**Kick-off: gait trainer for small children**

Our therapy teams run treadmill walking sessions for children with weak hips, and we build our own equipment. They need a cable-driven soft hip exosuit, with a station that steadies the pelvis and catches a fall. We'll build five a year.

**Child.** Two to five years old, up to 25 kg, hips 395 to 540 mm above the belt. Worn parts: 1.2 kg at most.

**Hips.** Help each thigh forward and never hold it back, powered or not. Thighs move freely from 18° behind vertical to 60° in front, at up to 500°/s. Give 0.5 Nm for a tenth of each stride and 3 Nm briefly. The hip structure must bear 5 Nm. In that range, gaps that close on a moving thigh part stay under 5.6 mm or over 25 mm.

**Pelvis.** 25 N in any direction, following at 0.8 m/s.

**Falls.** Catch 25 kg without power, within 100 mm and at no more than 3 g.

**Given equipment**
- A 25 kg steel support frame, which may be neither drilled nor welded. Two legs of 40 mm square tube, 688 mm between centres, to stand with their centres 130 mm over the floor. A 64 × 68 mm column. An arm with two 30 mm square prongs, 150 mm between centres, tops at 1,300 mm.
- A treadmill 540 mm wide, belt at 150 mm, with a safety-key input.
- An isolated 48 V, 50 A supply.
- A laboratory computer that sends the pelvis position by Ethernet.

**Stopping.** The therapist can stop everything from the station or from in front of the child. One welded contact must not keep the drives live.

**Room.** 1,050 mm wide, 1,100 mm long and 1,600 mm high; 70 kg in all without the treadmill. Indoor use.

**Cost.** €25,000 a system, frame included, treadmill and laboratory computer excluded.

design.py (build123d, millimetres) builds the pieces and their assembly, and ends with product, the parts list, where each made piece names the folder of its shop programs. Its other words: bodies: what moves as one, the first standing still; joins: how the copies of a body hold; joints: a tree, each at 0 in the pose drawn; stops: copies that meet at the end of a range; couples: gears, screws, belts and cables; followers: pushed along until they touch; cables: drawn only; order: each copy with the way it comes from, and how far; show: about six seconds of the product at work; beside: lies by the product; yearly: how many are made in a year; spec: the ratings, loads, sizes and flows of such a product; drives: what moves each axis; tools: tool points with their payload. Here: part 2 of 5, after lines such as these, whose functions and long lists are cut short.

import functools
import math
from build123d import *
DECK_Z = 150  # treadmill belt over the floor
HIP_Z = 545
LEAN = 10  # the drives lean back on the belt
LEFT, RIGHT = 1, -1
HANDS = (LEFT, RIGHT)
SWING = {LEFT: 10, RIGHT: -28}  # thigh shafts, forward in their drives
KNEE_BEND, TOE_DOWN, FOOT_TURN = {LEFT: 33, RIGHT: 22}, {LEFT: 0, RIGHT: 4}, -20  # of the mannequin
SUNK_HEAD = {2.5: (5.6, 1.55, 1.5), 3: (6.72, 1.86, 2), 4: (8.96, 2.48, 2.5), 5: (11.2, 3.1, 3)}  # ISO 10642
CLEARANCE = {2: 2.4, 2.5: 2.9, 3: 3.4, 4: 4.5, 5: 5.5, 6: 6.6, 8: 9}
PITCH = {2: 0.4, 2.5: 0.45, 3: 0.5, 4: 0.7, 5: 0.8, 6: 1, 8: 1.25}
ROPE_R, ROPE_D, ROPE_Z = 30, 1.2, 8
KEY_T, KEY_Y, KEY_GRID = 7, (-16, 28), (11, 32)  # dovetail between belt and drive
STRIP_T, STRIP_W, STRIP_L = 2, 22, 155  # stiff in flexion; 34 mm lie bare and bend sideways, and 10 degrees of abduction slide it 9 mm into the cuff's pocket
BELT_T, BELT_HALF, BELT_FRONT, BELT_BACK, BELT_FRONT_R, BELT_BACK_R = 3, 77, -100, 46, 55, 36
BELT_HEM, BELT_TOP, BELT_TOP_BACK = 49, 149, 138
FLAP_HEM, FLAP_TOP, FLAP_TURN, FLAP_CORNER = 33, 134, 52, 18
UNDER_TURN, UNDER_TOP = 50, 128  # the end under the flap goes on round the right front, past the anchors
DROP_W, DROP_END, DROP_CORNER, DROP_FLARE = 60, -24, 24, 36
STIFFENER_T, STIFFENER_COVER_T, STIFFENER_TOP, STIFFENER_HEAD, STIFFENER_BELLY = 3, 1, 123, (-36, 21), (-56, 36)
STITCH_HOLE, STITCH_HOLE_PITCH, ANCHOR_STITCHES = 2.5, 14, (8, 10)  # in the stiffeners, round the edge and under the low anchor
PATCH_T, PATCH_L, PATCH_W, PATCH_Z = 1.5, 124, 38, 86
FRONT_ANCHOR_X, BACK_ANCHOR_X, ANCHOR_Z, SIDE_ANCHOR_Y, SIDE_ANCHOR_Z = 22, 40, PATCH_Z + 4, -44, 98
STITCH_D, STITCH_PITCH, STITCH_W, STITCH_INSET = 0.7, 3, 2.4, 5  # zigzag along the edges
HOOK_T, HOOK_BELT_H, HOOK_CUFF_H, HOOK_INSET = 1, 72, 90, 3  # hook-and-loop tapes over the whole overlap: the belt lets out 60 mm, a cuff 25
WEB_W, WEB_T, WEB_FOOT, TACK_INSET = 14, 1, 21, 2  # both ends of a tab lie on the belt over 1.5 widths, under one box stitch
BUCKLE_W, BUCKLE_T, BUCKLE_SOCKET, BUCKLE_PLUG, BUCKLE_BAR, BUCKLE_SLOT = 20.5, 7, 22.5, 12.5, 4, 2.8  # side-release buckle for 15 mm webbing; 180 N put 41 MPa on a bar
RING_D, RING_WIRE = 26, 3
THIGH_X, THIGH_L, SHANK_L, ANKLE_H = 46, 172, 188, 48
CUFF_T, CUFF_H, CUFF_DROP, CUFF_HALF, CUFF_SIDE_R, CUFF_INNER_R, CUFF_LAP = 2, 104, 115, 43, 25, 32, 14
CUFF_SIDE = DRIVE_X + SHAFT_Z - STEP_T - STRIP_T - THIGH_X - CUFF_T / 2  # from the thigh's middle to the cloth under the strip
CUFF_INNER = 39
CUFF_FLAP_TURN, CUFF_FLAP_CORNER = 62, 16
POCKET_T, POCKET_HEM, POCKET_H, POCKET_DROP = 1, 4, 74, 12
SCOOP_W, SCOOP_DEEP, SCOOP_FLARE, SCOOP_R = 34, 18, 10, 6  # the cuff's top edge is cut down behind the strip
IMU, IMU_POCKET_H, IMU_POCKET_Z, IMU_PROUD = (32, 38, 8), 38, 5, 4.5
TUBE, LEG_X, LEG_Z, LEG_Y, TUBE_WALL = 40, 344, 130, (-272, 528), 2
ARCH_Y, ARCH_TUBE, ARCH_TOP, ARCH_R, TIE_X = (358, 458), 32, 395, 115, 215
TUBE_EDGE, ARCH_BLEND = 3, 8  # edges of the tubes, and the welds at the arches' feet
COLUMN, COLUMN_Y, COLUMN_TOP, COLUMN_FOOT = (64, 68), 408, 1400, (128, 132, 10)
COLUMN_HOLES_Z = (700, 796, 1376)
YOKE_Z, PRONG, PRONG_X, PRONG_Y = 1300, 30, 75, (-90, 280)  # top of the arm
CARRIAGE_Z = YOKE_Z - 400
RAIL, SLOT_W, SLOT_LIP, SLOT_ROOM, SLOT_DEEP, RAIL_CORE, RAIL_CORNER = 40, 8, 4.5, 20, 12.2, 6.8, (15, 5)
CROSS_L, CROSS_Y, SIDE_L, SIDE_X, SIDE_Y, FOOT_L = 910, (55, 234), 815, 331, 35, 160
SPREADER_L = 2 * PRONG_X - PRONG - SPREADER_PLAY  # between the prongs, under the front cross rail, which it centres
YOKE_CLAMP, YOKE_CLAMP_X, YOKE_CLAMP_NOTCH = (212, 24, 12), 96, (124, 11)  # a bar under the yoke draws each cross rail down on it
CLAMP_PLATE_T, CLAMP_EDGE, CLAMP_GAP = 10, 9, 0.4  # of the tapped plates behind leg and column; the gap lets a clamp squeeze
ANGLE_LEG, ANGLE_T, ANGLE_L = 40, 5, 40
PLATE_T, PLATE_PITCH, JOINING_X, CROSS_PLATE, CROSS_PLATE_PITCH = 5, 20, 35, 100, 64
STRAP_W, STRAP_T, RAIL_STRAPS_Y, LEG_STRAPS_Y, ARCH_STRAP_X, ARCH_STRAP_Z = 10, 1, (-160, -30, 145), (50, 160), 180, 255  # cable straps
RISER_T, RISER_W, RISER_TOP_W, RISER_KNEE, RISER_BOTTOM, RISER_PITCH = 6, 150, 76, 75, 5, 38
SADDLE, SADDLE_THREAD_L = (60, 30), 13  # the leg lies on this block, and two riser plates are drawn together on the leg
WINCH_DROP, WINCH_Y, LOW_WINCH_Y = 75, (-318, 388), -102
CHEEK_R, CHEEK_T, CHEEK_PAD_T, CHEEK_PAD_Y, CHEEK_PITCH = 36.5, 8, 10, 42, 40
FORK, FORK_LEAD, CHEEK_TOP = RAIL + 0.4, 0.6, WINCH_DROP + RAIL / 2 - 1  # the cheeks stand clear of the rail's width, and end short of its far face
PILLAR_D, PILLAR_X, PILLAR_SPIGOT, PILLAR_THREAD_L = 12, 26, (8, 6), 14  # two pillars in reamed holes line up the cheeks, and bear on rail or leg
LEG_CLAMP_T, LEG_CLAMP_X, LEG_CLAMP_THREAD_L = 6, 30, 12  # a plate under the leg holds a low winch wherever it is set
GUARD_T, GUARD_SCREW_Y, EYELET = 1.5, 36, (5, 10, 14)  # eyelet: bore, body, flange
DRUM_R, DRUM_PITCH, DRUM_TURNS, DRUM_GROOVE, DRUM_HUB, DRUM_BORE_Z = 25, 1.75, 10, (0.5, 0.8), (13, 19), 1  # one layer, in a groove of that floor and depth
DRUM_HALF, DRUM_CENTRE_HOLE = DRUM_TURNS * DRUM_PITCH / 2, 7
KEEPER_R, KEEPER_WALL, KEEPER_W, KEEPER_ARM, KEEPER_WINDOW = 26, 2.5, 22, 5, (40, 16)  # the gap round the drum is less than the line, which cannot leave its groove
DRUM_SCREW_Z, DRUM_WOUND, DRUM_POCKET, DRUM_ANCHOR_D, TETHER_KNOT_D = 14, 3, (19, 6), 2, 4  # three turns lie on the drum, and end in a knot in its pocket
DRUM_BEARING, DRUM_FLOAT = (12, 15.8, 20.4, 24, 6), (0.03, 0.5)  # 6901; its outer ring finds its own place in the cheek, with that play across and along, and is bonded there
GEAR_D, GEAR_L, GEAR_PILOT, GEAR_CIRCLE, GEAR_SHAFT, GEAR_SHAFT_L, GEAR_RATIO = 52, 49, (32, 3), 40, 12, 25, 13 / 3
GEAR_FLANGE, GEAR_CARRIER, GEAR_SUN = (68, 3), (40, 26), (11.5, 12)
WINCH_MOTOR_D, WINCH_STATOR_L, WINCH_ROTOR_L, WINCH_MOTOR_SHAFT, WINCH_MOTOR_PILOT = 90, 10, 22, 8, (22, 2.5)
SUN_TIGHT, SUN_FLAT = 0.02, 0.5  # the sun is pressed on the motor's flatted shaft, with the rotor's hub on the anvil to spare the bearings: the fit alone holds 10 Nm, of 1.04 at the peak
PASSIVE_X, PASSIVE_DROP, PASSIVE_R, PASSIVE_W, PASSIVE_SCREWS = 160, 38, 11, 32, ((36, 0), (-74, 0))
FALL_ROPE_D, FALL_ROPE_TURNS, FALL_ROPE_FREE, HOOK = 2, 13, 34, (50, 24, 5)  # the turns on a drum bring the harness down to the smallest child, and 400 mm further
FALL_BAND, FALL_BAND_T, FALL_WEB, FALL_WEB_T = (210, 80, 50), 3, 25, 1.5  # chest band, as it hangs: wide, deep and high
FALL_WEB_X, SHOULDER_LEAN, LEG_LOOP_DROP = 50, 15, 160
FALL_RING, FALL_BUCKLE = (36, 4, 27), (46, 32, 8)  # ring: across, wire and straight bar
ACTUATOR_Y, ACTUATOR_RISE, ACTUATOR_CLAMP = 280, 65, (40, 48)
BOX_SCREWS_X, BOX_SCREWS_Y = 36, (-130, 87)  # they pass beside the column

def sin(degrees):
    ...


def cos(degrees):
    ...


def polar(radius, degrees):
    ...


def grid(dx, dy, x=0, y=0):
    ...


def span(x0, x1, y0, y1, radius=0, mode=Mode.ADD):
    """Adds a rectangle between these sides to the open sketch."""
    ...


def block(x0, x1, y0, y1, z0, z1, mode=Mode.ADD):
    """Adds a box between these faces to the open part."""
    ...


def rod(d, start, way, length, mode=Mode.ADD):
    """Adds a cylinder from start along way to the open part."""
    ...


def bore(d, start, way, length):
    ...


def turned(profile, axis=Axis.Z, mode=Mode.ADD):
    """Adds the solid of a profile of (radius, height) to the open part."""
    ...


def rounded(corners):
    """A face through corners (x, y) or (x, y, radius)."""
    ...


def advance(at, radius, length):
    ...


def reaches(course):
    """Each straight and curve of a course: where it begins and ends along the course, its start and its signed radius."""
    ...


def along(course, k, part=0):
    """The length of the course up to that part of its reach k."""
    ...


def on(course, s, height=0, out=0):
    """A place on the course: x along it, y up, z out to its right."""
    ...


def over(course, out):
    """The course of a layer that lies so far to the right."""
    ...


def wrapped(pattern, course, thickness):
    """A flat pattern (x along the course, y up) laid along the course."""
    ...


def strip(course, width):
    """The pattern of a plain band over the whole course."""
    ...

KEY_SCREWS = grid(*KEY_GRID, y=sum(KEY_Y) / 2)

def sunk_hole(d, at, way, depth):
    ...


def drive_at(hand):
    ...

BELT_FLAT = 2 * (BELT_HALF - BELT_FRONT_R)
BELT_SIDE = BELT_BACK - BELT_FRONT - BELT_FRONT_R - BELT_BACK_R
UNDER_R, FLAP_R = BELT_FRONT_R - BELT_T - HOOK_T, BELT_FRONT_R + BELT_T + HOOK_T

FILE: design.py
BELT = [advance(Pos(-BELT_FLAT / 2, BELT_FRONT), UNDER_R, -UNDER_R * math.radians(UNDER_TURN)), (UNDER_R, UNDER_TURN), BELT_FLAT, (BELT_FRONT_R, 90), BELT_SIDE,
        (BELT_BACK_R, 90), 2 * (BELT_HALF - BELT_BACK_R), (BELT_BACK_R, 90), BELT_SIDE + BELT_T + HOOK_T, (BELT_FRONT_R, 90), BELT_FLAT, (FLAP_R, FLAP_TURN)]
HIP_FROM_FRONT = -BELT_FRONT - BELT_FRONT_R  # from the front end of a side's straight to the hip axis
HIP_REACH, BACK_REACH, FLAP_REACH = {LEFT: 3, RIGHT: 7}, 5, 9  # the straights of the course
BELT_TAPE = over(BELT, (BELT_T + HOOK_T) / 2)
STIFFENER = over(BELT, (BELT_T + STIFFENER_T) / 2)
STIFFENER_COVER = over(BELT, (BELT_T + STIFFENER_COVER_T) / 2 + STIFFENER_T)
PATCH = over(BELT, (BELT_T + PATCH_T) / 2)


def hip_on(course, hand):
    return along(course, HIP_REACH[hand]) + (HIP_FROM_FRONT if hand == LEFT else BELT_SIDE - HIP_FROM_FRONT)


def belt_pattern():
    end, hem = along(BELT, -1, 1), []
    for hand, (before, after) in ((LEFT, (BELT_HEM, BELT_HEM)), (RIGHT, (BELT_HEM, FLAP_HEM))):
        middle = hip_on(BELT, hand) - hand * 6
        hem += [(middle - DROP_W / 2 - 14, before, DROP_FLARE), (middle - DROP_W / 2, DROP_END, DROP_CORNER), (middle + DROP_W / 2, DROP_END, DROP_CORNER),
                (middle + DROP_W / 2 + 14, after, DROP_FLARE)]
    return rounded([(0, BELT_HEM, 8), *hem, (end, FLAP_HEM, FLAP_CORNER), (end, FLAP_TOP, 3), (along(BELT, BACK_REACH), BELT_TOP_BACK, 200),
                    (along(BELT, 2, 0.55), BELT_TOP + 2, 150), (along(BELT, 2), BELT_TOP, 40), (along(BELT, 1), UNDER_TOP, 40), (0, UNDER_TOP, 8)])


def make_waist_belt():
    with BuildPart() as belt:
        add(wrapped(belt_pattern(), BELT, BELT_T))
    return belt.part


def make_belt_tape():
    """It reaches 45 mm and more past both front anchors, so that they pull on its field and not on an edge."""
    pattern = band(HOOK_INSET, along(BELT_TAPE, 2, FLAP_TURN / 90) - HOOK_INSET, HOOK_BELT_H, FLAP_CORNER / 2)
    with BuildPart() as tape:
        add(wrapped(pattern.translate((0, (BELT_HEM + UNDER_TOP) / 2)), BELT_TAPE, HOOK_T))
    return tape.part


def stiffener_pattern(course, hand):
    """Wide at the waist, with a round head and a tongue that goes down behind the key."""
    (head, head_r), (front, rear), tongue = STIFFENER_HEAD, STIFFENER_BELLY, DROP_W / 2 - 6
    corners = [(-6 - tongue, DROP_END + 4, 16), (-6 + tongue, DROP_END + 4, 16), (-6 + tongue + 2, BELT_HEM - 8, 20), (rear, BELT_HEM + 16, 12),
            (head + head_r + 4, STIFFENER_TOP, head_r),
               (head - head_r - 10, STIFFENER_TOP, head_r), (front - 18, BELT_HEM + 6, 6), (-6 - tongue - 6, BELT_HEM - 2, 20)]
    return rounded([(hip_on(course, hand) + hand * s, h, r) for s, h, r in corners])


def key_holes(hand):
    return [(drive_at(hand) * Pos(x, y, -KEY_T - STIFFENER_COVER_T - STIFFENER_T)).position - Vector(0, 0, HIP_Z) for x, y in KEY_SCREWS]


def stiffener_seam(course, hand, pitch):
    """Places (along, up) of the stitches inside the stiffener's edge."""
    seam = stiffener_pattern(course, hand).outer_wire().offset_2d(-STITCH_INSET)
    count = round(seam.length / pitch)
    return [((seam @ (k / count)).X, (seam @ (k / count)).Y) for k in range(count)]


def stitch_holes(hand):
    """Belt, stiffener and cover are sewn together through these, and so is the low anchor."""
    clear = lambda s, h: min((on(STIFFENER, s, h).position - at).length for at in key_holes(hand)) > SUNK_HEAD[3][0]
    anchor = grid(*ANCHOR_STITCHES, hip_on(STIFFENER, hand) + hand * SIDE_ANCHOR_Y, SIDE_ANCHOR_Z + WEB_FOOT / 2 - 1)
    return [*(at for at in stiffener_seam(STIFFENER, hand, STITCH_HOLE_PITCH) if clear(*at)), *anchor]


def stiffener_plate(hand):
    with BuildPart() as plate:
        add(wrapped(stiffener_pattern(STIFFENER, hand), STIFFENER, STIFFENER_T))
        add([Solid.make_cylinder(STITCH_HOLE / 2, 2 * STIFFENER_T).moved(on(STIFFENER, s, h, -STIFFENER_T)) for s, h in stitch_holes(hand)], mode=Mode.SUBTRACT)
        for at in key_holes(hand):
            sunk_hole(3, at, (hand, 0, 0), STIFFENER_T + 1)
    return plate.part


def make_stiffener_left():
    return stiffener_plate(LEFT)


def make_stiffener_right():
    return stiffener_plate(RIGHT)


def stiffener_cover(hand):
    with BuildPart() as cover:
        add(wrapped(stiffener_pattern(STIFFENER_COVER, hand), STIFFENER_COVER, STIFFENER_COVER_T))
        for at in key_holes(hand):
            bore(CLEARANCE[3], at, (hand, 0, 0), KEY_T)
    return cover.part


def make_stiffener_cover_left():
    return stiffener_cover(LEFT)


def make_stiffener_cover_right():
    return stiffener_cover(RIGHT)


def patch_pattern(middle, length):
    return rounded([(middle + i * length / 2, PATCH_Z + j * PATCH_W / 2, PATCH_W / 2 - 3) for i, j in ((-1, -1), (1, -1), (1, 1), (-1, 1))])


def front_patch_pattern():
    return patch_pattern(along(PATCH, FLAP_REACH, 0.5) - 12, PATCH_L - 24)


def back_patch_pattern():
    return patch_pattern(along(PATCH, BACK_REACH, 0.5), PATCH_L)


def make_front_patch():
    with BuildPart() as patch:
        add(wrapped(front_patch_pattern(), PATCH, PATCH_T))
    return patch.part


def make_back_patch():
    with BuildPart() as patch:
        add(wrapped(back_patch_pattern(), PATCH, PATCH_T))
    return patch.part


# Left thigh cuff about the thigh's middle; the right one follows the same course, upside down. The course starts on the front, under the flap
CUFF_FLAT = CUFF_SIDE + CUFF_INNER - CUFF_SIDE_R - CUFF_INNER_R
CUFF = [Pos(CUFF_INNER_R - CUFF_INNER, HOOK_T - CUFF_HALF), CUFF_FLAT, (CUFF_SIDE_R, 90), 2 * (CUFF_HALF - CUFF_SIDE_R) - HOOK_T, (CUFF_SIDE_R, 90), CUFF_FLAT,
        (CUFF_INNER_R, 90),
        2 * (CUFF_HALF - CUFF_INNER_R), (CUFF_INNER_R, 90), CUFF_FLAT, (CUFF_SIDE_R + HOOK_T, CUFF_FLAP_TURN)]
CUFF_FRONT_X = CUFF_INNER_R - CUFF_INNER + CUFF_FLAT / 2
CUFF_FLAP, CUFF_TAPE = over(CUFF, CUFF_T), over(CUFF, (CUFF_T + HOOK_T) / 2)


def band(begin, end, height, corner=0):
    tip = (corner,) if corner else ()
    return rounded([(begin, -height / 2), (end, -height / 2, *tip), (end, height / 2, *tip), (begin, height / 2)])


def cuff_pattern(hand):
    end, top, middle = along(CUFF, 5, 0.3), CUFF_H / 2, along(CUFF, 2) + CUFF_HALF - CUFF_SIDE_R - HOOK_T
    scoop = [(middle + side * (SCOOP_W / 2 + flare), hand * (top - deep), SCOOP_R) for side, flare, deep in
             ((1, SCOOP_FLARE, 0), (1, 0, SCOOP_DEEP), (-1, 0, SCOOP_DEEP), (-1, SCOOP_FLARE, 0))]
    return rounded([(0, -hand * top), (end, -hand * top), (end, hand * top), *scoop, (0, hand * top)])


def neoprene_pattern():
    return band(along(CUFF, 5, 0.3), along(CUFF, 7, 0.45) + CUFF_LAP, CUFF_H)


def cuff_flap_pattern():
    return band(along(CUFF_FLAP, 7, 0.45), along(CUFF_FLAP, -1, 1), CUFF_H, CUFF_FLAP_CORNER)


def thigh_cuff(hand):
    with BuildPart() as cuff:
        add(wrapped(cuff_pattern(hand), CUFF, CUFF_T))
    return cuff.part


def make_cuff_left():
    return thigh_cuff(LEFT)


def make_cuff_right():
    return thigh_cuff(RIGHT)


def make_cuff_tape():
    with BuildPart() as tape:
        add(wrapped(band(0, along(CUFF_TAPE, 1, CUFF_FLAP_TURN / 90) - HOOK_INSET / 2, HOOK_CUFF_H, CUFF_FLAP_CORNER - HOOK_INSET), CUFF_TAPE, HOOK_T))
    return tape.part


def make_neoprene_panel():
    with BuildPart() as panel:
        add(wrapped(neoprene_pattern(), CUFF, CUFF_T))
    return panel.part


def make_cuff_flap():
    with BuildPart() as flap:
        add(wrapped(cuff_flap_pattern(), CUFF_FLAP, CUFF_T))
    return flap.part


# Pockets stand on y = 0 and bulge toward -y
FOLD_R = 1.5 * POCKET_T
SLEEVE_RISE = STRIP_T + 0.2
SLEEVE_ANGLE = 50
SLEEVE_SLOPE = (SLEEVE_RISE - 2 * FOLD_R * (1 - cos(SLEEVE_ANGLE))) / sin(SLEEVE_ANGLE)
SLEEVE_RAMP = 2 * FOLD_R * sin(SLEEVE_ANGLE) + SLEEVE_SLOPE * cos(SLEEVE_ANGLE)
SLEEVE = [Pos(-STRIP_W / 2 - SLEEVE_RAMP - POCKET_HEM, -POCKET_T / 2), POCKET_HEM, (FOLD_R, -SLEEVE_ANGLE), SLEEVE_SLOPE, (FOLD_R, SLEEVE_ANGLE), STRIP_W,
          (FOLD_R, SLEEVE_ANGLE), SLEEVE_SLOPE, (FOLD_R, -SLEEVE_ANGLE), POCKET_HEM]
IMU_WALL = IMU[2] + POCKET_T / 2 - FOLD_R + 0.3  # of the pocket, down to the curve of the flap
IMU_POCKET = [Pos(-IMU[0] / 2 - POCKET_T / 2, 0.3) * Rot(0, 0, -90), IMU_WALL, (FOLD_R, 90), IMU[0] + POCKET_T - 2 * FOLD_R, (FOLD_R, 90), IMU_WALL]
IMU_FLOOR_W = IMU[0] - 6
IMU_FLOOR = [Pos(0, 0), 1, (FOLD_R, 90), IMU_WALL - 0.3]


def make_shaft_pocket():
    with BuildPart() as pocket:
        add(wrapped(strip(SLEEVE, POCKET_H), SLEEVE, POCKET_T))
    return pocket.part


def make_sensor_pocket():
    with BuildPart() as pocket:
        add(wrapped(strip(IMU_POCKET, IMU_POCKET_H), IMU_POCKET, POCKET_T))
        add(wrapped(strip(IMU_FLOOR, IMU_FLOOR_W), IMU_FLOOR, POCKET_T).moved(Pos(0, -IMU[2] - POCKET_T / 2, -IMU_POCKET_H / 2) * Rot(0, 90, 0)))
    return pocket.part


IMU_SEAT = -IMU_POCKET_H / 2 - 1 - FOLD_R + POCKET_T / 2


def make_inertial_unit():
    with BuildPart() as unit:
        with BuildSketch(Plane.XY.offset(IMU_SEAT)):
            span(-IMU[0] / 2, IMU[0] / 2, -IMU[2], 0, 2)
        extrude(amount=IMU_POCKET_H / 2 + IMU_PROUD - IMU_SEAT)
        fillet(unit.edges().group_by(Axis.Z)[0] + unit.edges().group_by(Axis.Z)[-1], 1.2)
    return unit.part


def thigh_at(hand):
    return Pos(hand * THIGH_X, 0, HIP_Z) * Rot(-LEAN - SWING[hand], 0, 0)


def cuff_at(hand):
    return thigh_at(hand) * Pos(0, 0, -CUFF_DROP) * Rot(0, 0 if hand == LEFT else 180, 0)


def sensor_pocket_at(hand):
    return thigh_at(hand) * Pos(hand * CUFF_FRONT_X, -CUFF_HALF - 1.5 * CUFF_T, IMU_POCKET_Z - CUFF_DROP)


def knee_at(hand):
    return thigh_at(hand) * Pos(0, 0, -THIGH_L) * Rot(KNEE_BEND[hand], 0, 0)


# Tether anchors: a webbing tab sewn to the belt, a buckle, a webbing loop and a ring, in a row along x
BAR_R, PLY = BUCKLE_BAR / 2 + WEB_T / 2 + 0.05, WEB_T + 0.05  # webbing round a buckle's bar, and on itself
TAB_LIFT, TAB_BEND_R, TAB_LEG, TAB_CLOSE = 42, 3, 12, 35
# The tab is doubled: past the bar it comes back down on its own leg and foot, a lap of 27 mm
TAB_SLOPE = (BAR_R * (1 + cos(TAB_CLOSE)) - TAB_BEND_R * (1 - cos(TAB_CLOSE)) - PLY) / sin(TAB_CLOSE)
TAB = [Pos(-WEB_FOOT, WEB_T / 2), WEB_FOOT, (TAB_BEND_R, TAB_LIFT), TAB_LEG, (BAR_R, 90), (BAR_R, 90 + TAB_CLOSE), TAB_SLOPE, (TAB_BEND_R, -TAB_CLOSE),
       TAB_LEG - (BAR_R + TAB_BEND_R) * sin(TAB_CLOSE) - TAB_SLOPE * cos(TAB_CLOSE), (TAB_BEND_R - PLY, -TAB_LIFT), WEB_FOOT]
# The loop goes round one and a half times, a lap of 39 mm, and is bar-tacked through all four plies
LOOP_L = 14
LOOP = [Pos(0, -BAR_R), LOOP_L, *(step for radius in (BAR_R, BAR_R + PLY / 2, BAR_R + PLY) for step in ((radius, 90), (radius, 90), LOOP_L))]
SOCKET_BAR_X, PLUG_BAR_X = BUCKLE_BAR / 2 - BUCKLE_SOCKET, BUCKLE_PLUG - BUCKLE_BAR / 2
RING_STRAIGHT = WEB_W + 2
RING_X, FALL_RING_X = (math.sqrt((across - wire) ** 2 - straight ** 2) / 2  # from a ring's straight bar to its centre
                       for across, wire, straight in ((RING_D, RING_WIRE, RING_STRAIGHT), FALL_RING))
BUCKLE_AT = reaches(TAB)[3][2] * Pos(-SOCKET_BAR_X, BAR_R) * Rot(-90, 0, 0)  # on the tab
LOOP_AT = BUCKLE_AT * Pos(PLUG_BAR_X, 0) * Rot(90, 0, 0)
RING_SEAT = (BUCKLE_BAR - RING_WIRE) / 2 - 0.1  # the ring is pulled to the end of its loop
RING_AT = BUCKLE_AT * Pos(PLUG_BAR_X + LOOP_L + RING_SEAT, 0)
RING_EYE = RING_AT * Pos(RING_X + RING_D / 2 + ROPE_D, 0)


def make_anchor_tab():
    with BuildPart() as tab:
        add(wrapped(strip(TAB, WEB_W), TAB, WEB_T))
    return tab.part


def make_ring_loop():
    with BuildPart() as loop:
        add(wrapped(strip(LOOP, WEB_W), LOOP, WEB_T))
    return loop.part


def buckle_half(length, bar_x):
    with BuildPart() as half:
        with BuildSketch(Plane.XZ):
            Polygon((0, -BUCKLE_T / 2), (0.45 * length, -BUCKLE_T / 2), (length, -BUCKLE_BAR / 2), (length, BUCKLE_BAR / 2), (0.45 * length, BUCKLE_T / 2),
                    (0, BUCKLE_T / 2), align=None)
        extrude(amount=BUCKLE_W / 2, both=True)
        fillet(half.edges().filter_by(Axis.Z), 2)
        way = math.copysign(1, length)
        block(length, bar_x - way * (BUCKLE_BAR / 2 + BUCKLE_SLOT), -WEB_W / 2 - 1, WEB_W / 2 + 1, -BUCKLE_T, BUCKLE_T, Mode.SUBTRACT)
        rod(BUCKLE_BAR - 0.1, (bar_x, -WEB_W / 2 - 1.2, 0), (0, 1, 0), WEB_W + 2.4)
    return half.part


def make_buckle_socket():
    with BuildPart() as socket:
        add(buckle_half(-BUCKLE_SOCKET, SOCKET_BAR_X))
        with BuildSketch():  # bays where fingers reach the prongs
            with Locations(*[(-9, side * 0.62 * BUCKLE_W) for side in HANDS]):
                Ellipse(5, 5.5)
        extrude(amount=BUCKLE_T, both=True, mode=Mode.SUBTRACT)
        block(-14, 0, -BUCKLE_W / 2 + 1.6, BUCKLE_W / 2 - 1.6, -2.2, 2.2, Mode.SUBTRACT)
    return socket.part


def make_buckle_plug():
    with BuildPart() as plug:
        add(buckle_half(BUCKLE_PLUG, PLUG_BAR_X))
        with BuildSketch():
            for side in HANDS:
                add(rounded([(x, side * y) for x, y in ((1, 6.4), (1, 8.4), (-5.6, 8.4), (-5.6, 10), (-9, 9.4), (-13, 6), (-13, 4.6), (-8, 6.4))]))
        extrude(amount=2, both=True)
    return plug.part


def d_ring(across, wire, straight, centre):
    with BuildPart() as ring:
        add(Solid.make_torus((across - wire) / 2, wire / 2, Plane((centre, 0, 0))))
        block(-across, 0, -across, across, -wire, wire, Mode.SUBTRACT)
        rod(wire + 0.1, (0, -straight / 2 - wire / 2, 0), (0, 1, 0), straight + wire)
    return ring.part


def make_tether_ring():
    return d_ring(RING_D, RING_WIRE, RING_STRAIGHT, RING_X)


# Fall harness, about the middle of its chest band. Each shoulder strap, with its ring, hook and rope, points at its guide pulley
FALL_HALF, FALL_FOLD_R, FALL_BAR_R = FALL_BAND[1] / 2 + FALL_WEB_T / 4, 10, FALL_RING[1] / 2 + FALL_WEB_T / 2 + 0.1
FALL_LAP = FALL_BAND[2] / 2 - FALL_FOLD_R  # of a strap's end on the band, past its middle
SHOULDER_SLOPE = (FALL_HALF - FALL_FOLD_R * (1 - cos(SHOULDER_LEAN)) - FALL_BAR_R * cos(SHOULDER_LEAN)) / sin(SHOULDER_LEAN)
SHOULDER_STRAP = [Pos(-FALL_HALF, -FALL_LAP) * Rot(0, 0, 90), 3 * FALL_LAP, (FALL_FOLD_R, -SHOULDER_LEAN), SHOULDER_SLOPE, (FALL_BAR_R, SHOULDER_LEAN - 90),
                  (FALL_BAR_R, SHOULDER_LEAN - 90), SHOULDER_SLOPE, (FALL_FOLD_R, -SHOULDER_LEAN), 3 * FALL_LAP]
LEG_LOOP = [Pos(-FALL_HALF, FALL_LAP) * Rot(0, 0, -90), LEG_LOOP_DROP + FALL_LAP, (FALL_HALF, 90), (FALL_HALF, 90), LEG_LOOP_DROP + FALL_LAP]
FALL_BAR_UP = 2 * FALL_LAP + (FALL_FOLD_R - FALL_BAR_R) * sin(SHOULDER_LEAN) + SHOULDER_SLOPE * cos(SHOULDER_LEAN)
HOOK_UP = FALL_BAR_UP + FALL_RING_X + FALL_RING[0] / 2 - FALL_RING[1] + HOOK[0] - 2 * HOOK[2] - 0.1
FALL_SPLAY = math.degrees(math.asin((PASSIVE_X - FALL_WEB_X) / (HOOK_UP + FALL_ROPE_FREE)))
SHOULDERS = [Pos(hand * FALL_WEB_X, 0) * Rot(0, hand * FALL_SPLAY, 0) for hand in HANDS]
FORE_AND_AFT = Plane.YZ.location  # a strap's course, in the harness
FALL_BUCKLES = [Pos(0, -FALL_BAND[1] / 2) * Rot(90, 0, 0),
                *(Pos(hand * FALL_WEB_X, -FALL_HALF - FALL_WEB_T / 2, -FALL_BAND[2] - FALL_BUCKLE[0] / 2) * Rot(90, 0, 90) for hand in HANDS)]


def make_fall_harness():
    """A padded chest band, two shoulder straps and two leg loops."""
    wide, deep, high = FALL_BAND
    with BuildPart() as harness:
        with BuildSketch():
            SlotOverall(wide, deep)
            SlotOverall(wide - 2 * FALL_BAND_T, deep - 2 * FALL_BAND_T, mode=Mode.SUBTRACT)
        extrude(amount=high / 2, both=True)
        for shoulder in SHOULDERS:
            add(wrapped(strip(SHOULDER_STRAP, FALL_WEB), SHOULDER_STRAP, FALL_WEB_T).moved(shoulder * FORE_AND_AFT))
            add(wrapped(strip(LEG_LOOP, FALL_WEB), LEG_LOOP, FALL_WEB_T).moved(Pos(shoulder.position) * FORE_AND_AFT))
    return harness.part


def make_harness_buckle():
    """Closed, with its two catches and the slots that let the webbing out."""
    long, wide, thick = FALL_BUCKLE
    with BuildPart() as buckle:
        with BuildSketch():
            RectangleRounded(long, wide, 4)
            with Locations(*[(side * (long / 2 - 5), 0) for side in HANDS]):
                Rectangle(2 * FALL_WEB_T, FALL_WEB + 1, mode=Mode.SUBTRACT)
            with Locations(*[(0, side * (wide / 2 + 2)) for side in HANDS]):
                Circle(7, mode=Mode.SUBTRACT)
        extrude(amount=thick)
        block(8, 9, -wide, wide, thick - 1, thick, Mode.SUBTRACT)
    return buckle.part


def make_fall_ring():
    return d_ring(*FALL_RING, FALL_RING_X)


# Props: the test mannequin and its treadmill. Rows: height, half width, front, back
TORSO_ROWS = [(138, 73, -95, 42), (170, 70, -92, 40), (204, 72, -89, 42), (236, 73, -81, 39), (264, 62, -64, 30), (282, 34, -48, 14)]
PELVIS_ROWS = [(44, 73, -93, 42), (36, 73, -82, 43), (28, 70, -62, 42), (22, 62, -40, 38)]
THIGH_ROWS = [(-22, 25, -28, 30), (-40, 30, -35, 37), (-62, 36, -39, 41), (-92, 38.4, -41.4, 42.4), (-126, 38, -41, 42), (-156, 32, -34, 33)]
SHANK_ROWS = [(-14, 27, -29, 24), (-40, 30, -30, 32), (-75, 32, -28, 38), (-110, 27, -25, 30), (-145, 24, -22, 27), (-176, 28, -26, 32), (-198, 29, -32, 34)]
SHOULDER_Z, SHOULDER_D, NECK_D, JOINT_D, JOINT_W, JOINT_PIN = 206, 42, 50, 30, 14, 8
FOOT_TOE, FOOT_HEEL, FOOT_W, SOLE_T = -100, 36, 62, 9
TREADMILL_HALF, TREADMILL_Y, TREADMILL_RAIL = 270, (-490, 590), (45, 12)


def limb(rows, fullness=2.0):
    """A smooth solid through rows; fullness 2 gives ellipses, more gives squarer sections."""
    bulge = lambda v: math.copysign(abs(v) ** (2 / fullness), v)
    return Solid.make_loft([Wire([Edge.make_spline([Vector(half * bulge(cos(a)), (front + back) / 2 + (back - front) / 2 * bulge(sin(a)), z)
            for a in range(15, 375, 30)], periodic=True)])
                            for z, half, front, back in rows])


def fork(x, z, stem):
    """Adds the two cheeks and the pin of a joint to the open part."""
    for side in HANDS:
        start = x + side * (JOINT_W / 2 + 0.2)
        rod(JOINT_D, (start, 0, z), (side, 0, 0), 6)
        block(start, start + side * 6, -JOINT_D / 2, JOINT_D / 2, z, z + stem)
    rod(JOINT_PIN, (x - JOINT_W / 2 - 1, 0, z), (1, 0, 0), JOINT_W + 2)


def eye(stem, play):
    rod(JOINT_D - 4, (-JOINT_W / 2, 0, 0), (1, 0, 0), JOINT_W)
    block(-JOINT_W / 2, JOINT_W / 2, -JOINT_D / 2 + 4, JOINT_D / 2 - 4, -stem, 0)
    bore(JOINT_PIN + play, (-JOINT_W / 2, 0, 0), (1, 0, 0), JOINT_W)


def make_mannequin_torso():
    half, front, back = BELT_HALF - BELT_T / 2, BELT_FRONT + BELT_T / 2, BELT_BACK - BELT_T / 2
    with BuildPart() as torso:
        with BuildSketch(Plane.XY.offset(PELVIS_ROWS[0][0])):
            add(rounded([(-half, front, FLAP_R + HOOK_T), (half, front, BELT_FRONT_R - BELT_T / 2), (half, back, BELT_BACK_R - BELT_T / 2),
                    (-half, back, BELT_BACK_R - BELT_T / 2)]))
        extrude(amount=TORSO_ROWS[0][0] - PELVIS_ROWS[0][0] - 5)
        add(limb([(TORSO_ROWS[0][0] - 10, *TORSO_ROWS[0][1:]), *TORSO_ROWS[1:]], 2.2))
        add(limb([(PELVIS_ROWS[0][0] + 2, *PELVIS_ROWS[0][1:]), *PELVIS_ROWS[1:]], 2.2))
        rod(NECK_D, (0, -16, TORSO_ROWS[-1][0] - 5), (0, 0, 1), 25)
        for hand in HANDS:
            rod(SHOULDER_D + 10, (hand * 50, -14, SHOULDER_Z), (hand, 0, 0), 25)
            bore(SHOULDER_D, (hand * 73, -14, SHOULDER_Z), (hand, 0, 0), 10)
            block(hand * 72, hand * 75, -17, -11, SHOULDER_Z - 7, SHOULDER_Z + 7)  # the arm's lug and the screws of its plate
            for y, z in grid(24, 18, -14, SHOULDER_Z):
                rod(3.5, (hand * 72, y, z), (hand, 0, 0), 2)
            fork(hand * THIGH_X, 0, PELVIS_ROWS[-1][0] + 4)
    return torso.part


def make_mannequin_thigh():
    with BuildPart() as thigh:
        add(limb(THIGH_ROWS))
        eye(-THIGH_ROWS[0][0] + 2, 0.1)
        fork(0, -THIGH_L, THIGH_L + THIGH_ROWS[-1][0] + 2)
    return thigh.part


def make_mannequin_shank():
    with BuildPart() as shank:
        add(limb([(SHANK_ROWS[0][0] - 4, *SHANK_ROWS[0][1:]), *SHANK_ROWS[1:]]))
        eye(-SHANK_ROWS[0][0] + 6, -0.04)  # a friction knee
    return shank.part


def foot_outline(inset):
    with BuildSketch() as outline:
        add(rounded([(-FOOT_W / 2 + inset, FOOT_TOE + inset, 26 - inset), (FOOT_W / 2 - inset, FOOT_TOE + inset, 26 - inset),
                (FOOT_W / 2 - 7 - inset, FOOT_HEEL - inset, 22 - inset), (7 - FOOT_W / 2 + inset, FOOT_HEEL - inset, 22 - inset)]))
    return outline.sketch


FOOT_TOP = SHANK_L + SHANK_ROWS[-1][0]


def make_mannequin_foot():
    tread = SOLE_T - ANKLE_H
    with BuildPart() as foot:
        extrude(Pos(0, 0, tread) * foot_outline(3), FOOT_TOP - tread)
        with BuildSketch(Plane.YZ):
            Polygon((FOOT_TOE, tread + 9), (-30, FOOT_TOP), (FOOT_TOE, FOOT_TOP), align=None)
        extrude(amount=FOOT_W, both=True, mode=Mode.SUBTRACT)
        for x in (-15, -5, 5, 15):  # between the toes
            block(x - 1, x + 1, FOOT_TOE, FOOT_TOE + 24, tread, 0, Mode.SUBTRACT)
    return foot.part


def make_sandal():
    with BuildPart() as sandal:
        extrude(Pos(0, 0, -ANKLE_H) * foot_outline(0), SOLE_T)
    return sandal.part


def make_treadmill():
    (front, back), (wide, high) = TREADMILL_Y, TREADMILL_RAIL
    with BuildPart() as treadmill:
        with BuildSketch(Plane.YZ):
            span(front + 10, back - 10, DECK_Z - 70, DECK_Z, 34)
        extrude(amount=TREADMILL_HALF - wide, both=True)
        for hand in HANDS:
            block(hand * (TREADMILL_HALF - wide), hand * TREADMILL_HALF, front, back, 20, DECK_Z + high)
            for y in (front + 60, back - 60):
                rod(wide - 5, (hand * (TREADMILL_HALF - wide / 2), y, 0), (0, 0, 1), 20)
    return treadmill.part


def foot_at(hand):
    return knee_at(hand) * Pos(0, 0, -SHANK_L) * Rot(LEAN + SWING[hand] - KNEE_BEND[hand] + TOE_DOWN[hand], 0, FOOT_TURN)


# Support frame
BOX_FACE_Y = COLUMN_Y + COLUMN[1] / 2
BOX_SCREWS = [(side * BOX_SCREWS_X, y) for y in BOX_SCREWS_Y for side in HANDS]

@functools.cache
def frame_arch():
    """A bent square tube, blended into the legs before and behind each foot."""
    foot, half = LEG_Z + TUBE / 2, ARCH_TUBE / 2
    with BuildPart() as arch:
        with BuildSketch(Plane.XZ):
            for inset, mode in ((0, Mode.ADD), (ARCH_TUBE, Mode.SUBTRACT)):
                x = LEG_X + half - inset
                add(rounded([(-x, foot), (x, foot), (x, ARCH_TOP - inset, ARCH_R - inset), (-x, ARCH_TOP - inset, ARCH_R - inset)]), mode=mode)
        extrude(amount=half, both=True)
        fillet([edge for edge in arch.edges() if abs(edge.center().Y) > half - 0.1 and edge.center().Z > foot + 1], TUBE_EDGE)
        for hand in HANDS:
            with BuildSketch(Plane.YZ.offset(hand * LEG_X)):
                span(-half - ARCH_BLEND, half + ARCH_BLEND, foot, foot + ARCH_BLEND)
                with Locations(*[(side * (half + ARCH_BLEND + 0.1), foot + ARCH_BLEND + 0.1) for side in HANDS]):
                    Circle(ARCH_BLEND, mode=Mode.SUBTRACT)
            extrude(amount=half - TUBE_EDGE - 0.5, both=True)
    return arch.part


def make_frame_base():
    leg_top, half = LEG_Z + TUBE / 2, TUBE / 2
    with BuildPart() as base:
        for y in ARCH_Y:
            add(frame_arch().translate((0, y, 0)))
        for hand in HANDS:
            x = hand * LEG_X
            block(hand * TIE_X - ARCH_TUBE / 2, hand * TIE_X + ARCH_TUBE / 2, *ARCH_Y, ARCH_TOP - ARCH_TUBE, ARCH_TOP)
            with BuildSketch(Plane.XZ.offset(-LEG_Y[1])):
                span(x - half, x + half, LEG_Z - half, leg_top, TUBE_EDGE)
                span(x - half + TUBE_WALL, x + half - TUBE_WALL, LEG_Z - half + TUBE_WALL, leg_top - TUBE_WALL, 1, Mode.SUBTRACT)
            extrude(amount=LEG_Y[1] - LEG_Y[0])
    return base.part


def make_frame_plug():
    with BuildPart() as plug:
        with BuildSketch():
            RectangleRounded(TUBE, TUBE, TUBE_EDGE)
        extrude(amount=3)
        chamfer(plug.edges().group_by(Axis.Z)[-1], 1.5)
        with BuildSketch():
            RectangleRounded(TUBE - 2 * TUBE_WALL, TUBE - 2 * TUBE_WALL, 1)
        extrude(amount=-8)
    return plug.part


def make_frame_column():
    wide, deep, thick = COLUMN_FOOT
    with BuildPart() as column:
        with BuildSketch(Plane.XY.offset(ARCH_TOP)):
            with Locations((0, COLUMN_Y)):
                RectangleRounded(wide, deep, 5)
        extrude(amount=thick)
        with BuildSketch(Plane.XY.offset(ARCH_TOP + thick)):
            with Locations((0, COLUMN_Y)):
                RectangleRounded(*COLUMN, 4)
                RectangleRounded(COLUMN[0] - 6, COLUMN[1] - 6, 1, mode=Mode.SUBTRACT)
        extrude(amount=COLUMN_TOP - ARCH_TOP - thick)
        for x, y in grid(wide - 28, ARCH_Y[1] - ARCH_Y[0], y=COLUMN_Y):  # bolt heads
            rod(16, (x, y, ARCH_TOP + thick), (0, 0, 1), 4)
        for z in COLUMN_HOLES_Z:
            bore(10, (0, COLUMN_Y - COLUMN[1] / 2, z), (0, 1, 0), 4)
    return column.part


def make_frame_carriage():
    """The sleeve on the column, with its battery case and its arm."""
    x, y, bar = COLUMN[0] / 2 + 6, COLUMN[1] / 2 + 6, YOKE_Z - TUBE
    with BuildPart() as carriage:
        block(-x, x, COLUMN_Y - y, COLUMN_Y + y, CARRIAGE_Z, YOKE_Z - 10)
        block(-85, -x, COLUMN_Y - 28, COLUMN_Y + 50, CARRIAGE_Z, CARRIAGE_Z + 195)
        block(-20, 20, COLUMN_Y - 115, COLUMN_Y - y, CARRIAGE_Z, CARRIAGE_Z + 22)
        block(-PRONG_X - PRONG / 2, PRONG_X + PRONG / 2, PRONG_Y[1] - 130, PRONG_Y[1], bar, YOKE_Z)
        for hand in HANDS:
            block(hand * x, hand * (x + 10), PRONG_Y[1], COLUMN_Y + 80, bar, YOKE_Z)
            rod(TUBE, (hand * x, COLUMN_Y + 80, YOKE_Z - TUBE / 2), (hand, 0, 0), 10)
            with BuildSketch(Plane.XZ.offset(-PRONG_Y[1])):
                span(hand * (PRONG_X - PRONG / 2), hand * (PRONG_X + PRONG / 2), YOKE_Z - PRONG, YOKE_Z, TUBE_EDGE)
            extrude(amount=PRONG_Y[1] - PRONG_Y[0])
            with BuildSketch(Plane.YZ.offset(hand * 17)):  # lugs of the tilt actuator
                add(rounded([(PRONG_Y[1] - 20, bar), (PRONG_Y[1] + 40, bar), (PRONG_Y[1] + 40, YOKE_Z + 62, 24), (PRONG_Y[1] - 20, YOKE_Z + 62, 24)]))
            extrude(amount=hand * 6)
            rod(10, (hand * 23, PRONG_Y[1] + 16, YOKE_Z + 45), (hand, 0, 0), 4)  # head and nut of its pin
            rod(8, (hand * x, COLUMN_Y, CARRIAGE_Z + 210), (hand, 0, 0), 3)  # screws of the sleeve's slide pads
        block(-COLUMN[0] / 2, COLUMN[0] / 2, COLUMN_Y - COLUMN[1] / 2, BOX_FACE_Y, CARRIAGE_Z, YOKE_Z, Mode.SUBTRACT)
        block(-RAIL * 3, RAIL * 3, CROSS_Y[1] - RAIL / 2, CROSS_Y[1] + RAIL / 2, YOKE_Z, YOKE_Z + RAIL, Mode.SUBTRACT)
    return carriage.part


def make_frame_actuator():
    foot, head = Vector(0, COLUMN_Y - 92, CARRIAGE_Z + 110), Vector(0, PRONG_Y[1] + 16, YOKE_Z + 45)
    with BuildPart() as actuator:
        block(-25, 40, COLUMN_Y - 122, COLUMN_Y - 52, CARRIAGE_Z + 22, CARRIAGE_Z + 120)
        with BuildSketch(Plane.YZ.offset(40)):
            span(COLUMN_Y - 130, COLUMN_Y - 54, CARRIAGE_Z + 24, CARRIAGE_Z + 114, 26)
        extrude(amount=140)
        with BuildSketch(Plane(foot, (1, 0, 0), head - foot)):
            RectangleRounded(34, 34, 5)
        extrude(amount=YOKE_Z - 120 - foot.Z)
        rod(20, foot, head - foot, (head - foot).length)
        rod(10, head + Vector(-17, 0, -8), (1, 0, 0), 34)
    return actuator.part


def make_frame_control():
    with BuildPart() as control:
        block(-85, -25, COLUMN_Y - 125, COLUMN_Y - 40, CARRIAGE_Z + 42, CARRIAGE_Z + 152)
        fillet(control.edges().filter_by(Axis.Z), 5)
    return control.part


def make_frame_handle():
    with BuildPart() as handle:
        block(-170, 170, COLUMN_Y - COLUMN[1] / 2 - 34, COLUMN_Y - COLUMN[1] / 2 - 6, YOKE_Z - 125, YOKE_Z - 100)
        fillet(handle.edges().filter_by(Axis.X), 4)
    return handle.part


def make_frame_knob():
    with BuildPart() as knob:
        turned([(0, 0), (6, 0), (6, 8), (13, 10), (17, 18), (13, 28), (0, 31)])
    return knob.part


# Rails
def rail_section():
    """The outline of the extrusion, corner by corner, and its holes as (x, y, d)."""
    half, lip, floor = RAIL / 2, RAIL / 2 - SLOT_LIP, RAIL / 2 - SLOT_DEEP
    slot = [(half - 1.5, half), (SLOT_W / 2, half), (SLOT_W / 2, lip), (SLOT_ROOM / 2, lip), (SLOT_ROOM / 2, lip - 3), (SLOT_ROOM / 2 - lip + 3 + floor, floor)]
    side = [*slot, *((-x, y) for x, y in reversed(slot))]
    outline = [(round(x * cos(a) - y * sin(a), 6), round(x * sin(a) + y * cos(a), 6)) for a in (0, 90, 180, 270) for x, y in side]
    return outline, [(0, 0, RAIL_CORE), *((x, y, RAIL_CORNER[1]) for x, y in grid(2 * RAIL_CORNER[0], 2 * RAIL_CORNER[0]))]


def rail(length):
    outline, holes = rail_section()
    with BuildPart() as bar:
        with BuildSketch():
            Polygon(*outline, align=None)
            for x, y, d in holes:
                with Locations((x, y)):
                    Circle(d / 2, mode=Mode.SUBTRACT)
        extrude(amount=length / 2, both=True)
    return bar.part


def make_cross_rail():
    return rail(CROSS_L)


def make_side_rail():
    return rail(SIDE_L)


def make_spreader_rail():
    return rail(SPREADER_L)


def yoke_clamp_outline():
    """Its top edge lies on y = 0; the notch passes under the spreader."""
    (long, high, _), (wide, deep) = YOKE_CLAMP, YOKE_CLAMP_NOTCH
    side = [(wide / 2, -deep, 1), (wide / 2, 0, 1), (long / 2, 0, 2), (long / 2, -high, 2)]
    with BuildSketch() as outline:
        add(rounded([*side, *((-x, y, r) for x, y, r in reversed(side))]))
    return outline.sketch


def make_yoke_clamp():
    with BuildPart() as bar:
        extrude(yoke_clamp_outline(), YOKE_CLAMP[2])
        for side in HANDS:
            bore(CLEARANCE[6], (side * YOKE_CLAMP_X, 0, YOKE_CLAMP[2] / 2), (0, -1, 0), YOKE_CLAMP[1])
    return bar.part


def clamp_outline(holes, edge=CLAMP_EDGE):
    (x0, y0), (x1, y1) = min(holes), max(holes)
    with BuildSketch() as outline:
        span(x0 - edge, x1 + edge, y0 - edge, y1 + edge, 3)
    return outline.sketch


def clamp_plate(outline, thickness, d, holes):
    with BuildPart() as plate:
        extrude(outline, thickness)
        for at in holes:
            bore(d, (*at, 0), (0, 0, 1), thickness)
    return plate.part


ACTUATOR_CLAMP_HOLES, BOX_CLAMP_HOLES = grid(*ACTUATOR_CLAMP), [(side * BOX_SCREWS_X, 0) for side in HANDS]
LEG_CLAMP_HOLES, LEG_CLAMP_EDGE = grid(2 * LEG_CLAMP_X, FORK + CHEEK_PAD_T), 7.5


def make_actuator_clamp():
    return clamp_plate(clamp_outline(ACTUATOR_CLAMP_HOLES), CLAMP_PLATE_T, 6, ACTUATOR_CLAMP_HOLES)


def make_box_clamp():
    return clamp_plate(clamp_outline(BOX_CLAMP_HOLES), CLAMP_PLATE_T, 6, BOX_CLAMP_HOLES)


def make_winch_clamp():
    return clamp_plate(clamp_outline(LEG_CLAMP_HOLES, LEG_CLAMP_EDGE), LEG_CLAMP_T, CLEARANCE[5], LEG_CLAMP_HOLES)


def make_foot_rail():
    return rail(FOOT_L)


def make_slot_nut():
    """Origin: on the rail's face, over the thread."""
    with BuildPart() as nut:
        with BuildSketch(Plane.YZ.offset(-8)):
            half = [(3.9, 1.2), (3.9, 0), (6.75, 0), (6.75, -4), (4.35, -6.4)]
            Polygon(*[(x, y - SLOT_LIP) for x, y in (*reversed(half), *((-x, y) for x, y in half))], align=None)
        extrude(amount=22)
        bore(6, (0, 0, 0), (0, 0, -1), SLOT_DEEP)
    return nut.part


ANGLE_HOLES = [((0, RAIL / 2, side * PLATE_PITCH / 2), (1, 0, 0)) for side in HANDS]  # its foot stands on the yoke, and keeps the rail from rolling


def make_corner_bracket():
    with BuildPart() as bracket:
        with BuildSketch():
            span(0, ANGLE_LEG, 0, ANGLE_T)
            span(0, ANGLE_T, 0, ANGLE_LEG)
        extrude(amount=ANGLE_L / 2, both=True)
        for at, way in ANGLE_HOLES:
            bore(CLEARANCE[6], at, way, ANGLE_T)
    return bracket.part


JOINING_HOLES = grid(PLATE_PITCH, RAIL)
CROSS_PLATE_HOLES = [polar(CROSS_PLATE_PITCH / 2, a) for a in (0, 180, 90, 270)]  # two for the cross rail, two for the side rail


def joining_outline():
    with BuildSketch() as outline:
        RectangleRounded(2 * PLATE_PITCH, 2 * RAIL, 2)
        with Locations(*JOINING_HOLES):
            Circle(CLEARANCE[6] / 2, mode=Mode.SUBTRACT)
    return outline.sketch


def make_joining_plate():
    with BuildPart() as plate:
        extrude(joining_outline(), PLATE_T)
    return plate.part


def cross_plate_outline():
    with BuildSketch() as outline:
        add(rounded([(*polar(CROSS_PLATE / 2, a), 12) for a in range(0, 360, 90)]))
        with Locations(*CROSS_PLATE_HOLES):
            Circle(CLEARANCE[6] / 2, mode=Mode.SUBTRACT)
    return outline.sketch


def make_cross_plate():
    with BuildPart() as plate:
        extrude(cross_plate_outline(), PLATE_T)
    return plate.part


def make_cable_strap(tube, spread, thickest):
    """Round a square tube along z, and the cables that lie on its +x face."""
    half, out = tube / 2, tube / 2 + thickest + 0.5
    with BuildPart() as strap:
        with BuildSketch():
            inside = Polygon((-half, -half), (half, -half), (out, -spread), (out, spread), (half, half), (-half, half), align=None)
            offset(amount=STRAP_T)
            add(inside, mode=Mode.SUBTRACT)
        extrude(amount=STRAP_W / 2, both=True)
    return strap.part


RISER_LEG_HOLES = [(side * RISER_PITCH / 2, LEG_Z - RISER_PITCH) for side in HANDS]
RISER_FOOT_HOLES = [(side * 1.5 * RISER_PITCH, RAIL / 2) for side in HANDS]


def riser_outline():
    side = [(RISER_W / 2, RISER_BOTTOM, 3), (RISER_W / 2, RISER_KNEE, 3), (RISER_TOP_W / 2, LEG_Z + TUBE / 2, 3)]
    spare = [*((x, LEG_Z) for x, _ in RISER_LEG_HOLES), *((k * RISER_PITCH, LEG_Z - 2 * RISER_PITCH) for k in (-1.5, -0.5, 0.5, 1.5))]  # for other heights
    with BuildSketch() as outline:
        add(rounded([*side, *((-x, y, r) for x, y, r in reversed(side))]))
        with Locations(*RISER_LEG_HOLES, *RISER_FOOT_HOLES, *spare):
            Circle(CLEARANCE[6] / 2, mode=Mode.SUBTRACT)
    return outline.sketch


def make_riser_plate():
    with BuildPart() as plate:
        extrude(riser_outline(), RISER_T)
    return plate.part


SADDLE_L, SADDLE_Y = TUBE - CLAMP_GAP, LEG_Z - TUBE / 2 - SADDLE[1] / 2
SADDLE_HOLES = [((x, y - SADDLE_Y, side * SADDLE_L / 2), (0, 0, -side)) for x, y in RISER_LEG_HOLES for side in HANDS]


def make_riser_saddle():
    with BuildPart() as saddle:
        Box(*SADDLE, SADDLE_L)
        for at, way in SADDLE_HOLES:
            bore(6, at, way, SADDLE_THREAD_L)
            bore(6 - PITCH[6], at, way, SADDLE_THREAD_L + 3)
    return saddle.part


# Pelvic winch. A cheek has its inner face on z = 0
CHEEK_SCREWS = [(side * CHEEK_PITCH / 2, WINCH_DROP) for side in HANDS]
GEAR_SCREWS = [polar(GEAR_CIRCLE / 2, 45 + 90 * k) for k in range(4)]
GEAR_Z = FORK / 2 + CHEEK_T
PILLARS = [(side * PILLAR_X, WINCH_DROP - RAIL / 2 - PILLAR_D / 2) for side in HANDS]
SUN_Z = -WINCH_MOTOR_PILOT[1] - 1  # from the motor's flange
DRUM_SEAT_Z = DRUM_BEARING[4] - GEAR_Z  # inner face of the drum's bearing
GUARD_W, GUARD_SCREW_DEPTH = 2 * GEAR_Z, 8
GUARD = [Pos(-CHEEK_R - GUARD_T / 2, CHEEK_PAD_Y - 0.5) * Rot(0, 0, -90), CHEEK_PAD_Y - 0.5, (CHEEK_R + GUARD_T / 2, 90), (CHEEK_R + GUARD_T / 2, 90),
        CHEEK_PAD_Y - 0.5]
GUARD_SCREWS = [(CHEEK_PAD_Y - 0.5 - GUARD_SCREW_Y, side * (GEAR_Z - CHEEK_T / 2)) for side in HANDS]


def cheek_outline():
    pad = CHEEK_R + GUARD_T
    with BuildSketch() as outline:
        Circle(CHEEK_R)
        span(-CHEEK_R, CHEEK_R, 0, CHEEK_PAD_Y)
        add(rounded([(-pad, CHEEK_PAD_Y), (pad, CHEEK_PAD_Y), (pad, CHEEK_TOP, 2), (-pad, CHEEK_TOP, 2)]))
    return outline.sketch


def cheek(seat, depth, through, holes):
    with BuildPart() as plate:
        extrude(cheek_outline(), CHEEK_PAD_T)
        block(-RAIL, RAIL, -RAIL, CHEEK_PAD_Y, CHEEK_T, CHEEK_PAD_T, Mode.SUBTRACT)
        bore(through, (0, 0, 0), (0, 0, 1), CHEEK_T)
        bore(seat, (0, 0, CHEEK_T), (0, 0, -1), depth)
        for d, places in holes.items():
            for at in places:
                bore(CLEARANCE[d], (*at, 0), (0, 0, 1), CHEEK_PAD_T)
        for at in PILLARS:
            bore(PILLAR_SPIGOT[0], (*at, 0), (0, 0, 1), CHEEK_PAD_T)
            sunk_hole(5, (*at, CHEEK_PAD_T), (0, 0, -1), CHEEK_PAD_T)
        with BuildSketch(Plane.YZ):
            Polygon((CHEEK_TOP - FORK_LEAD, 0), (CHEEK_TOP, 0), (CHEEK_TOP, FORK_LEAD), align=None)
        extrude(amount=RAIL, both=True, mode=Mode.SUBTRACT)
        for side in HANDS:
            bore(5, (side * LEG_CLAMP_X, CHEEK_TOP, CHEEK_PAD_T / 2), (0, -1, 0), LEG_CLAMP_THREAD_L)
            bore(5 - PITCH[5], (side * LEG_CLAMP_X, CHEEK_TOP, CHEEK_PAD_T / 2), (0, -1, 0), LEG_CLAMP_THREAD_L + 3)
            bore(3, (side * CHEEK_R, GUARD_SCREW_Y, CHEEK_T / 2), (-side, 0, 0), GUARD_SCREW_DEPTH)
            bore(3 - PITCH[3], (side * CHEEK_R, GUARD_SCREW_Y, CHEEK_T / 2), (-side, 0, 0), GUARD_SCREW_DEPTH + 2)
    return plate.part


MOTOR_CHEEK = (GEAR_PILOT[0], GEAR_PILOT[1] + 0.5, 20, {6: CHEEK_SCREWS, 5: GEAR_SCREWS})  # on a rail, only this cheek is bolted
BEARING_CHEEK = (DRUM_BEARING[3] + DRUM_FLOAT[0], DRUM_BEARING[4] + DRUM_FLOAT[1], 21, {})


def make_motor_cheek():
    return cheek(*MOTOR_CHEEK)


def make_bearing_cheek():
    return cheek(*BEARING_CHEEK)


def pillar_profile():
    """One half, from the middle to the end."""
    spigot, end = (PILLAR_SPIGOT[0] - 0.01) / 2, FORK / 2 + PILLAR_SPIGOT[1]
    return [(PILLAR_D / 2, FORK / 2), (spigot, FORK / 2), (spigot, end - 0.4), (spigot - 0.4, end), (0, end)]


def make_pillar():
    half = pillar_profile()
    with BuildPart() as pillar:
        turned([*((r, -z) for r, z in reversed(half)), *half])
        for side in HANDS:
            bore(5, (0, 0, side * half[-1][1]), (0, 0, -side), PILLAR_THREAD_L)
            bore(5 - PITCH[5], (0, 0, side * half[-1][1]), (0, 0, -side), PILLAR_THREAD_L + 3)
    return pillar.part


def make_line_keeper():
    """A ring round the drum, which hangs by two eyes on the pillars."""
    with BuildPart() as keeper:
        with BuildSketch():
            Circle(KEEPER_R + KEEPER_WALL)
            for at in PILLARS:
                SlotCenterPoint(Vector(at) / 2, at, KEEPER_ARM)
        extrude(amount=KEEPER_W / 2, both=True)
        for at in PILLARS:
            rod(PILLAR_D + 2 * KEEPER_WALL, (*at, 0.2 - FORK / 2), (0, 0, 1), FORK - 0.4)
            bore(PILLAR_D + 0.2, (*at, -FORK / 2), (0, 0, 1), FORK)
        block(-RAIL, RAIL, PILLARS[0][1] + PILLAR_D / 3, CHEEK_TOP, -FORK, FORK, Mode.SUBTRACT)
        turned([(0, -KEEPER_W / 2), (KEEPER_R + 0.5, -KEEPER_W / 2), (KEEPER_R, 0.5 - KEEPER_W / 2), (KEEPER_R, KEEPER_W / 2 - 0.5), (KEEPER_R + 0.5, KEEPER_W / 2),
                (0, KEEPER_W / 2)], mode=Mode.SUBTRACT)
        with BuildSketch(Plane.XZ):  # the line leaves the drum on a tangent for the eyelet, and runs clear of this window's edge
            RectangleRounded(*KEEPER_WINDOW, 2)
        extrude(amount=CHEEK_R, mode=Mode.SUBTRACT)
    return keeper.part


def guard_holes():
    """Diameter, and the place along and across the flat band."""
    end = along(GUARD, -1, 1)
    return [(EYELET[1] + 0.2, end / 2, 0), *((CLEARANCE[3], s, z) for x, z in GUARD_SCREWS for s in (x, end - x))]


def make_winch_guard():
    with BuildPart() as guard:
        add(wrapped(strip(GUARD, GUARD_W), GUARD, GUARD_T))
        for d, s, z in guard_holes():
            at = on(GUARD, s, z, GUARD_T)
            bore(d, at.position, -at.z_axis.direction, 3 * GUARD_T)
    return guard.part


def make_eyelet():
    inside, body, flange = EYELET
    with BuildPart() as eyelet:
        turned([(inside / 2, -0.5), (inside / 2 + 1.5, -2.5), (body / 2, -2.5), (body / 2, 0), (flange / 2, 0), (flange / 2, 2), (inside / 2 + 2, 2),
                (inside / 2, 0.5)])
    return eyelet.part


DRUM_ANCHOR_Z = DRUM_WOUND * DRUM_PITCH


def drum_profile():
    (hub, end), stub, shoulder = DRUM_HUB, (DRUM_BEARING[0] + 0.01) / 2, DRUM_BEARING[1] / 2 - 0.4
    return [(DRUM_CENTRE_HOLE / 2, -GEAR_Z), (stub - 0.5, -GEAR_Z), (stub, 0.5 - GEAR_Z), (stub, DRUM_SEAT_Z), (shoulder, DRUM_SEAT_Z), (shoulder, -DRUM_HALF),
            (DRUM_R, -DRUM_HALF), (DRUM_R, DRUM_HALF), (hub, DRUM_HALF), (hub, end - 0.5), (hub - 0.5, end), (GEAR_SHAFT / 2 + 0.4, end),
            (GEAR_SHAFT / 2, end - 0.4), (GEAR_SHAFT / 2, DRUM_BORE_Z), (0, DRUM_BORE_Z), (0, DRUM_CENTRE_HOLE / 2 - GEAR_Z)]


@functools.cache
def make_drum():
    floor, deep = DRUM_GROOVE
    mouth = floor / 2 + (deep + 0.1) * math.tan(math.radians(30))
    section = Face(Wire.make_polygon([(DRUM_R - deep, 0, -floor / 2), (DRUM_R + 0.1, 0, -mouth), (DRUM_R + 0.1, 0, mouth), (DRUM_R - deep, 0, floor / 2)]))
    turn = Solid.sweep(section, Edge.make_helix(DRUM_PITCH, DRUM_PITCH, DRUM_R), is_frenet=True).rotate(Axis.Z, -90)
    with BuildPart() as drum:
        turned(drum_profile())
        for k in range(-1, DRUM_TURNS + 1):
            add(turn.translate((0, 0, k * DRUM_PITCH - DRUM_HALF)), mode=Mode.SUBTRACT)
        bore(5, (0, 0, DRUM_SCREW_Z), (0, 1, 0), DRUM_HUB[0])
        bore(DRUM_POCKET[1], (0, -DRUM_POCKET[0], -DRUM_HALF), (0, 0, 1), 2 * DRUM_HALF)
        bore(DRUM_ANCHOR_D, (0, -DRUM_POCKET[0], DRUM_ANCHOR_Z), (0, -1, 0), DRUM_R)
    return drum.part


WINCH_MOTOR_SCREWS = [polar(GEAR_FLANGE[0] / 2 - 4, 30 + 120 * k) for k in range(3)]


def make_gearhead():
    """Origin: the mounting face."""
    (flange, thick), (carrier, start), bush, pilot = GEAR_FLANGE, GEAR_CARRIER, GEAR_SHAFT / 2 + 0.05, WINCH_MOTOR_PILOT[0] / 2 + 0.01
    with BuildPart() as gearhead:
        turned([(bush, -GEAR_PILOT[1]), (GEAR_PILOT[0] / 2 - 0.02, -GEAR_PILOT[1]), (GEAR_PILOT[0] / 2 - 0.02, 0), (GEAR_D / 2 - 0.5, 0), (GEAR_D / 2, 0.5),
                (GEAR_D / 2, GEAR_L - thick), (flange / 2, GEAR_L - thick),
                (flange / 2, GEAR_L), (pilot, GEAR_L), (pilot, GEAR_L - thick), (carrier / 2 + 0.5, GEAR_L - thick), (carrier / 2 + 0.5, start), (bush, start)])
        for at in GEAR_SCREWS:
            bore(5, (*at, 0), (0, 0, 1), 10)
        for at in WINCH_MOTOR_SCREWS:
            bore(CLEARANCE[3], (*at, GEAR_L), (0, 0, -1), thick)
    return gearhead.part


def make_gearhead_shaft():
    """With its planet carrier, round the sun."""
    (carrier, start), (sun, long), radius = GEAR_CARRIER, GEAR_SUN, GEAR_SHAFT / 2 - 0.01
    end, floor = GEAR_L - GEAR_FLANGE[1] - 0.1, GEAR_L + SUN_Z - long - 0.5
    with BuildPart() as shaft:
        turned([(0, -GEAR_SHAFT_L), (radius - 0.5, -GEAR_SHAFT_L), (radius, 0.5 - GEAR_SHAFT_L), (radius, start + 0.1), (carrier / 2, start + 0.1),
                (carrier / 2, end), (sun / 2 + 0.2, end), (sun / 2 + 0.2, floor), (0, floor)])
        block(-GEAR_SHAFT, GEAR_SHAFT, GEAR_SHAFT / 2 - 1, GEAR_SHAFT, -GEAR_SHAFT_L, -6, Mode.SUBTRACT)
    return shaft.part


def make_gearhead_sun():
    """Origin: its end toward the motor."""
    (across, long), inside = GEAR_SUN, (WINCH_MOTOR_SHAFT - 0.02 - SUN_TIGHT) / 2
    with BuildPart() as sun:
        turned([(inside, -long), (across / 2, -long), (across / 2, 0), (inside + 0.3, 0), (inside, -0.3)])
        with BuildSketch():
            Circle(inside + 0.5)
            span(-across, across, -across, WINCH_MOTOR_SHAFT / 2 - SUN_FLAT + 0.02, mode=Mode.SUBTRACT)
        extrude(amount=-long)
    return sun.part
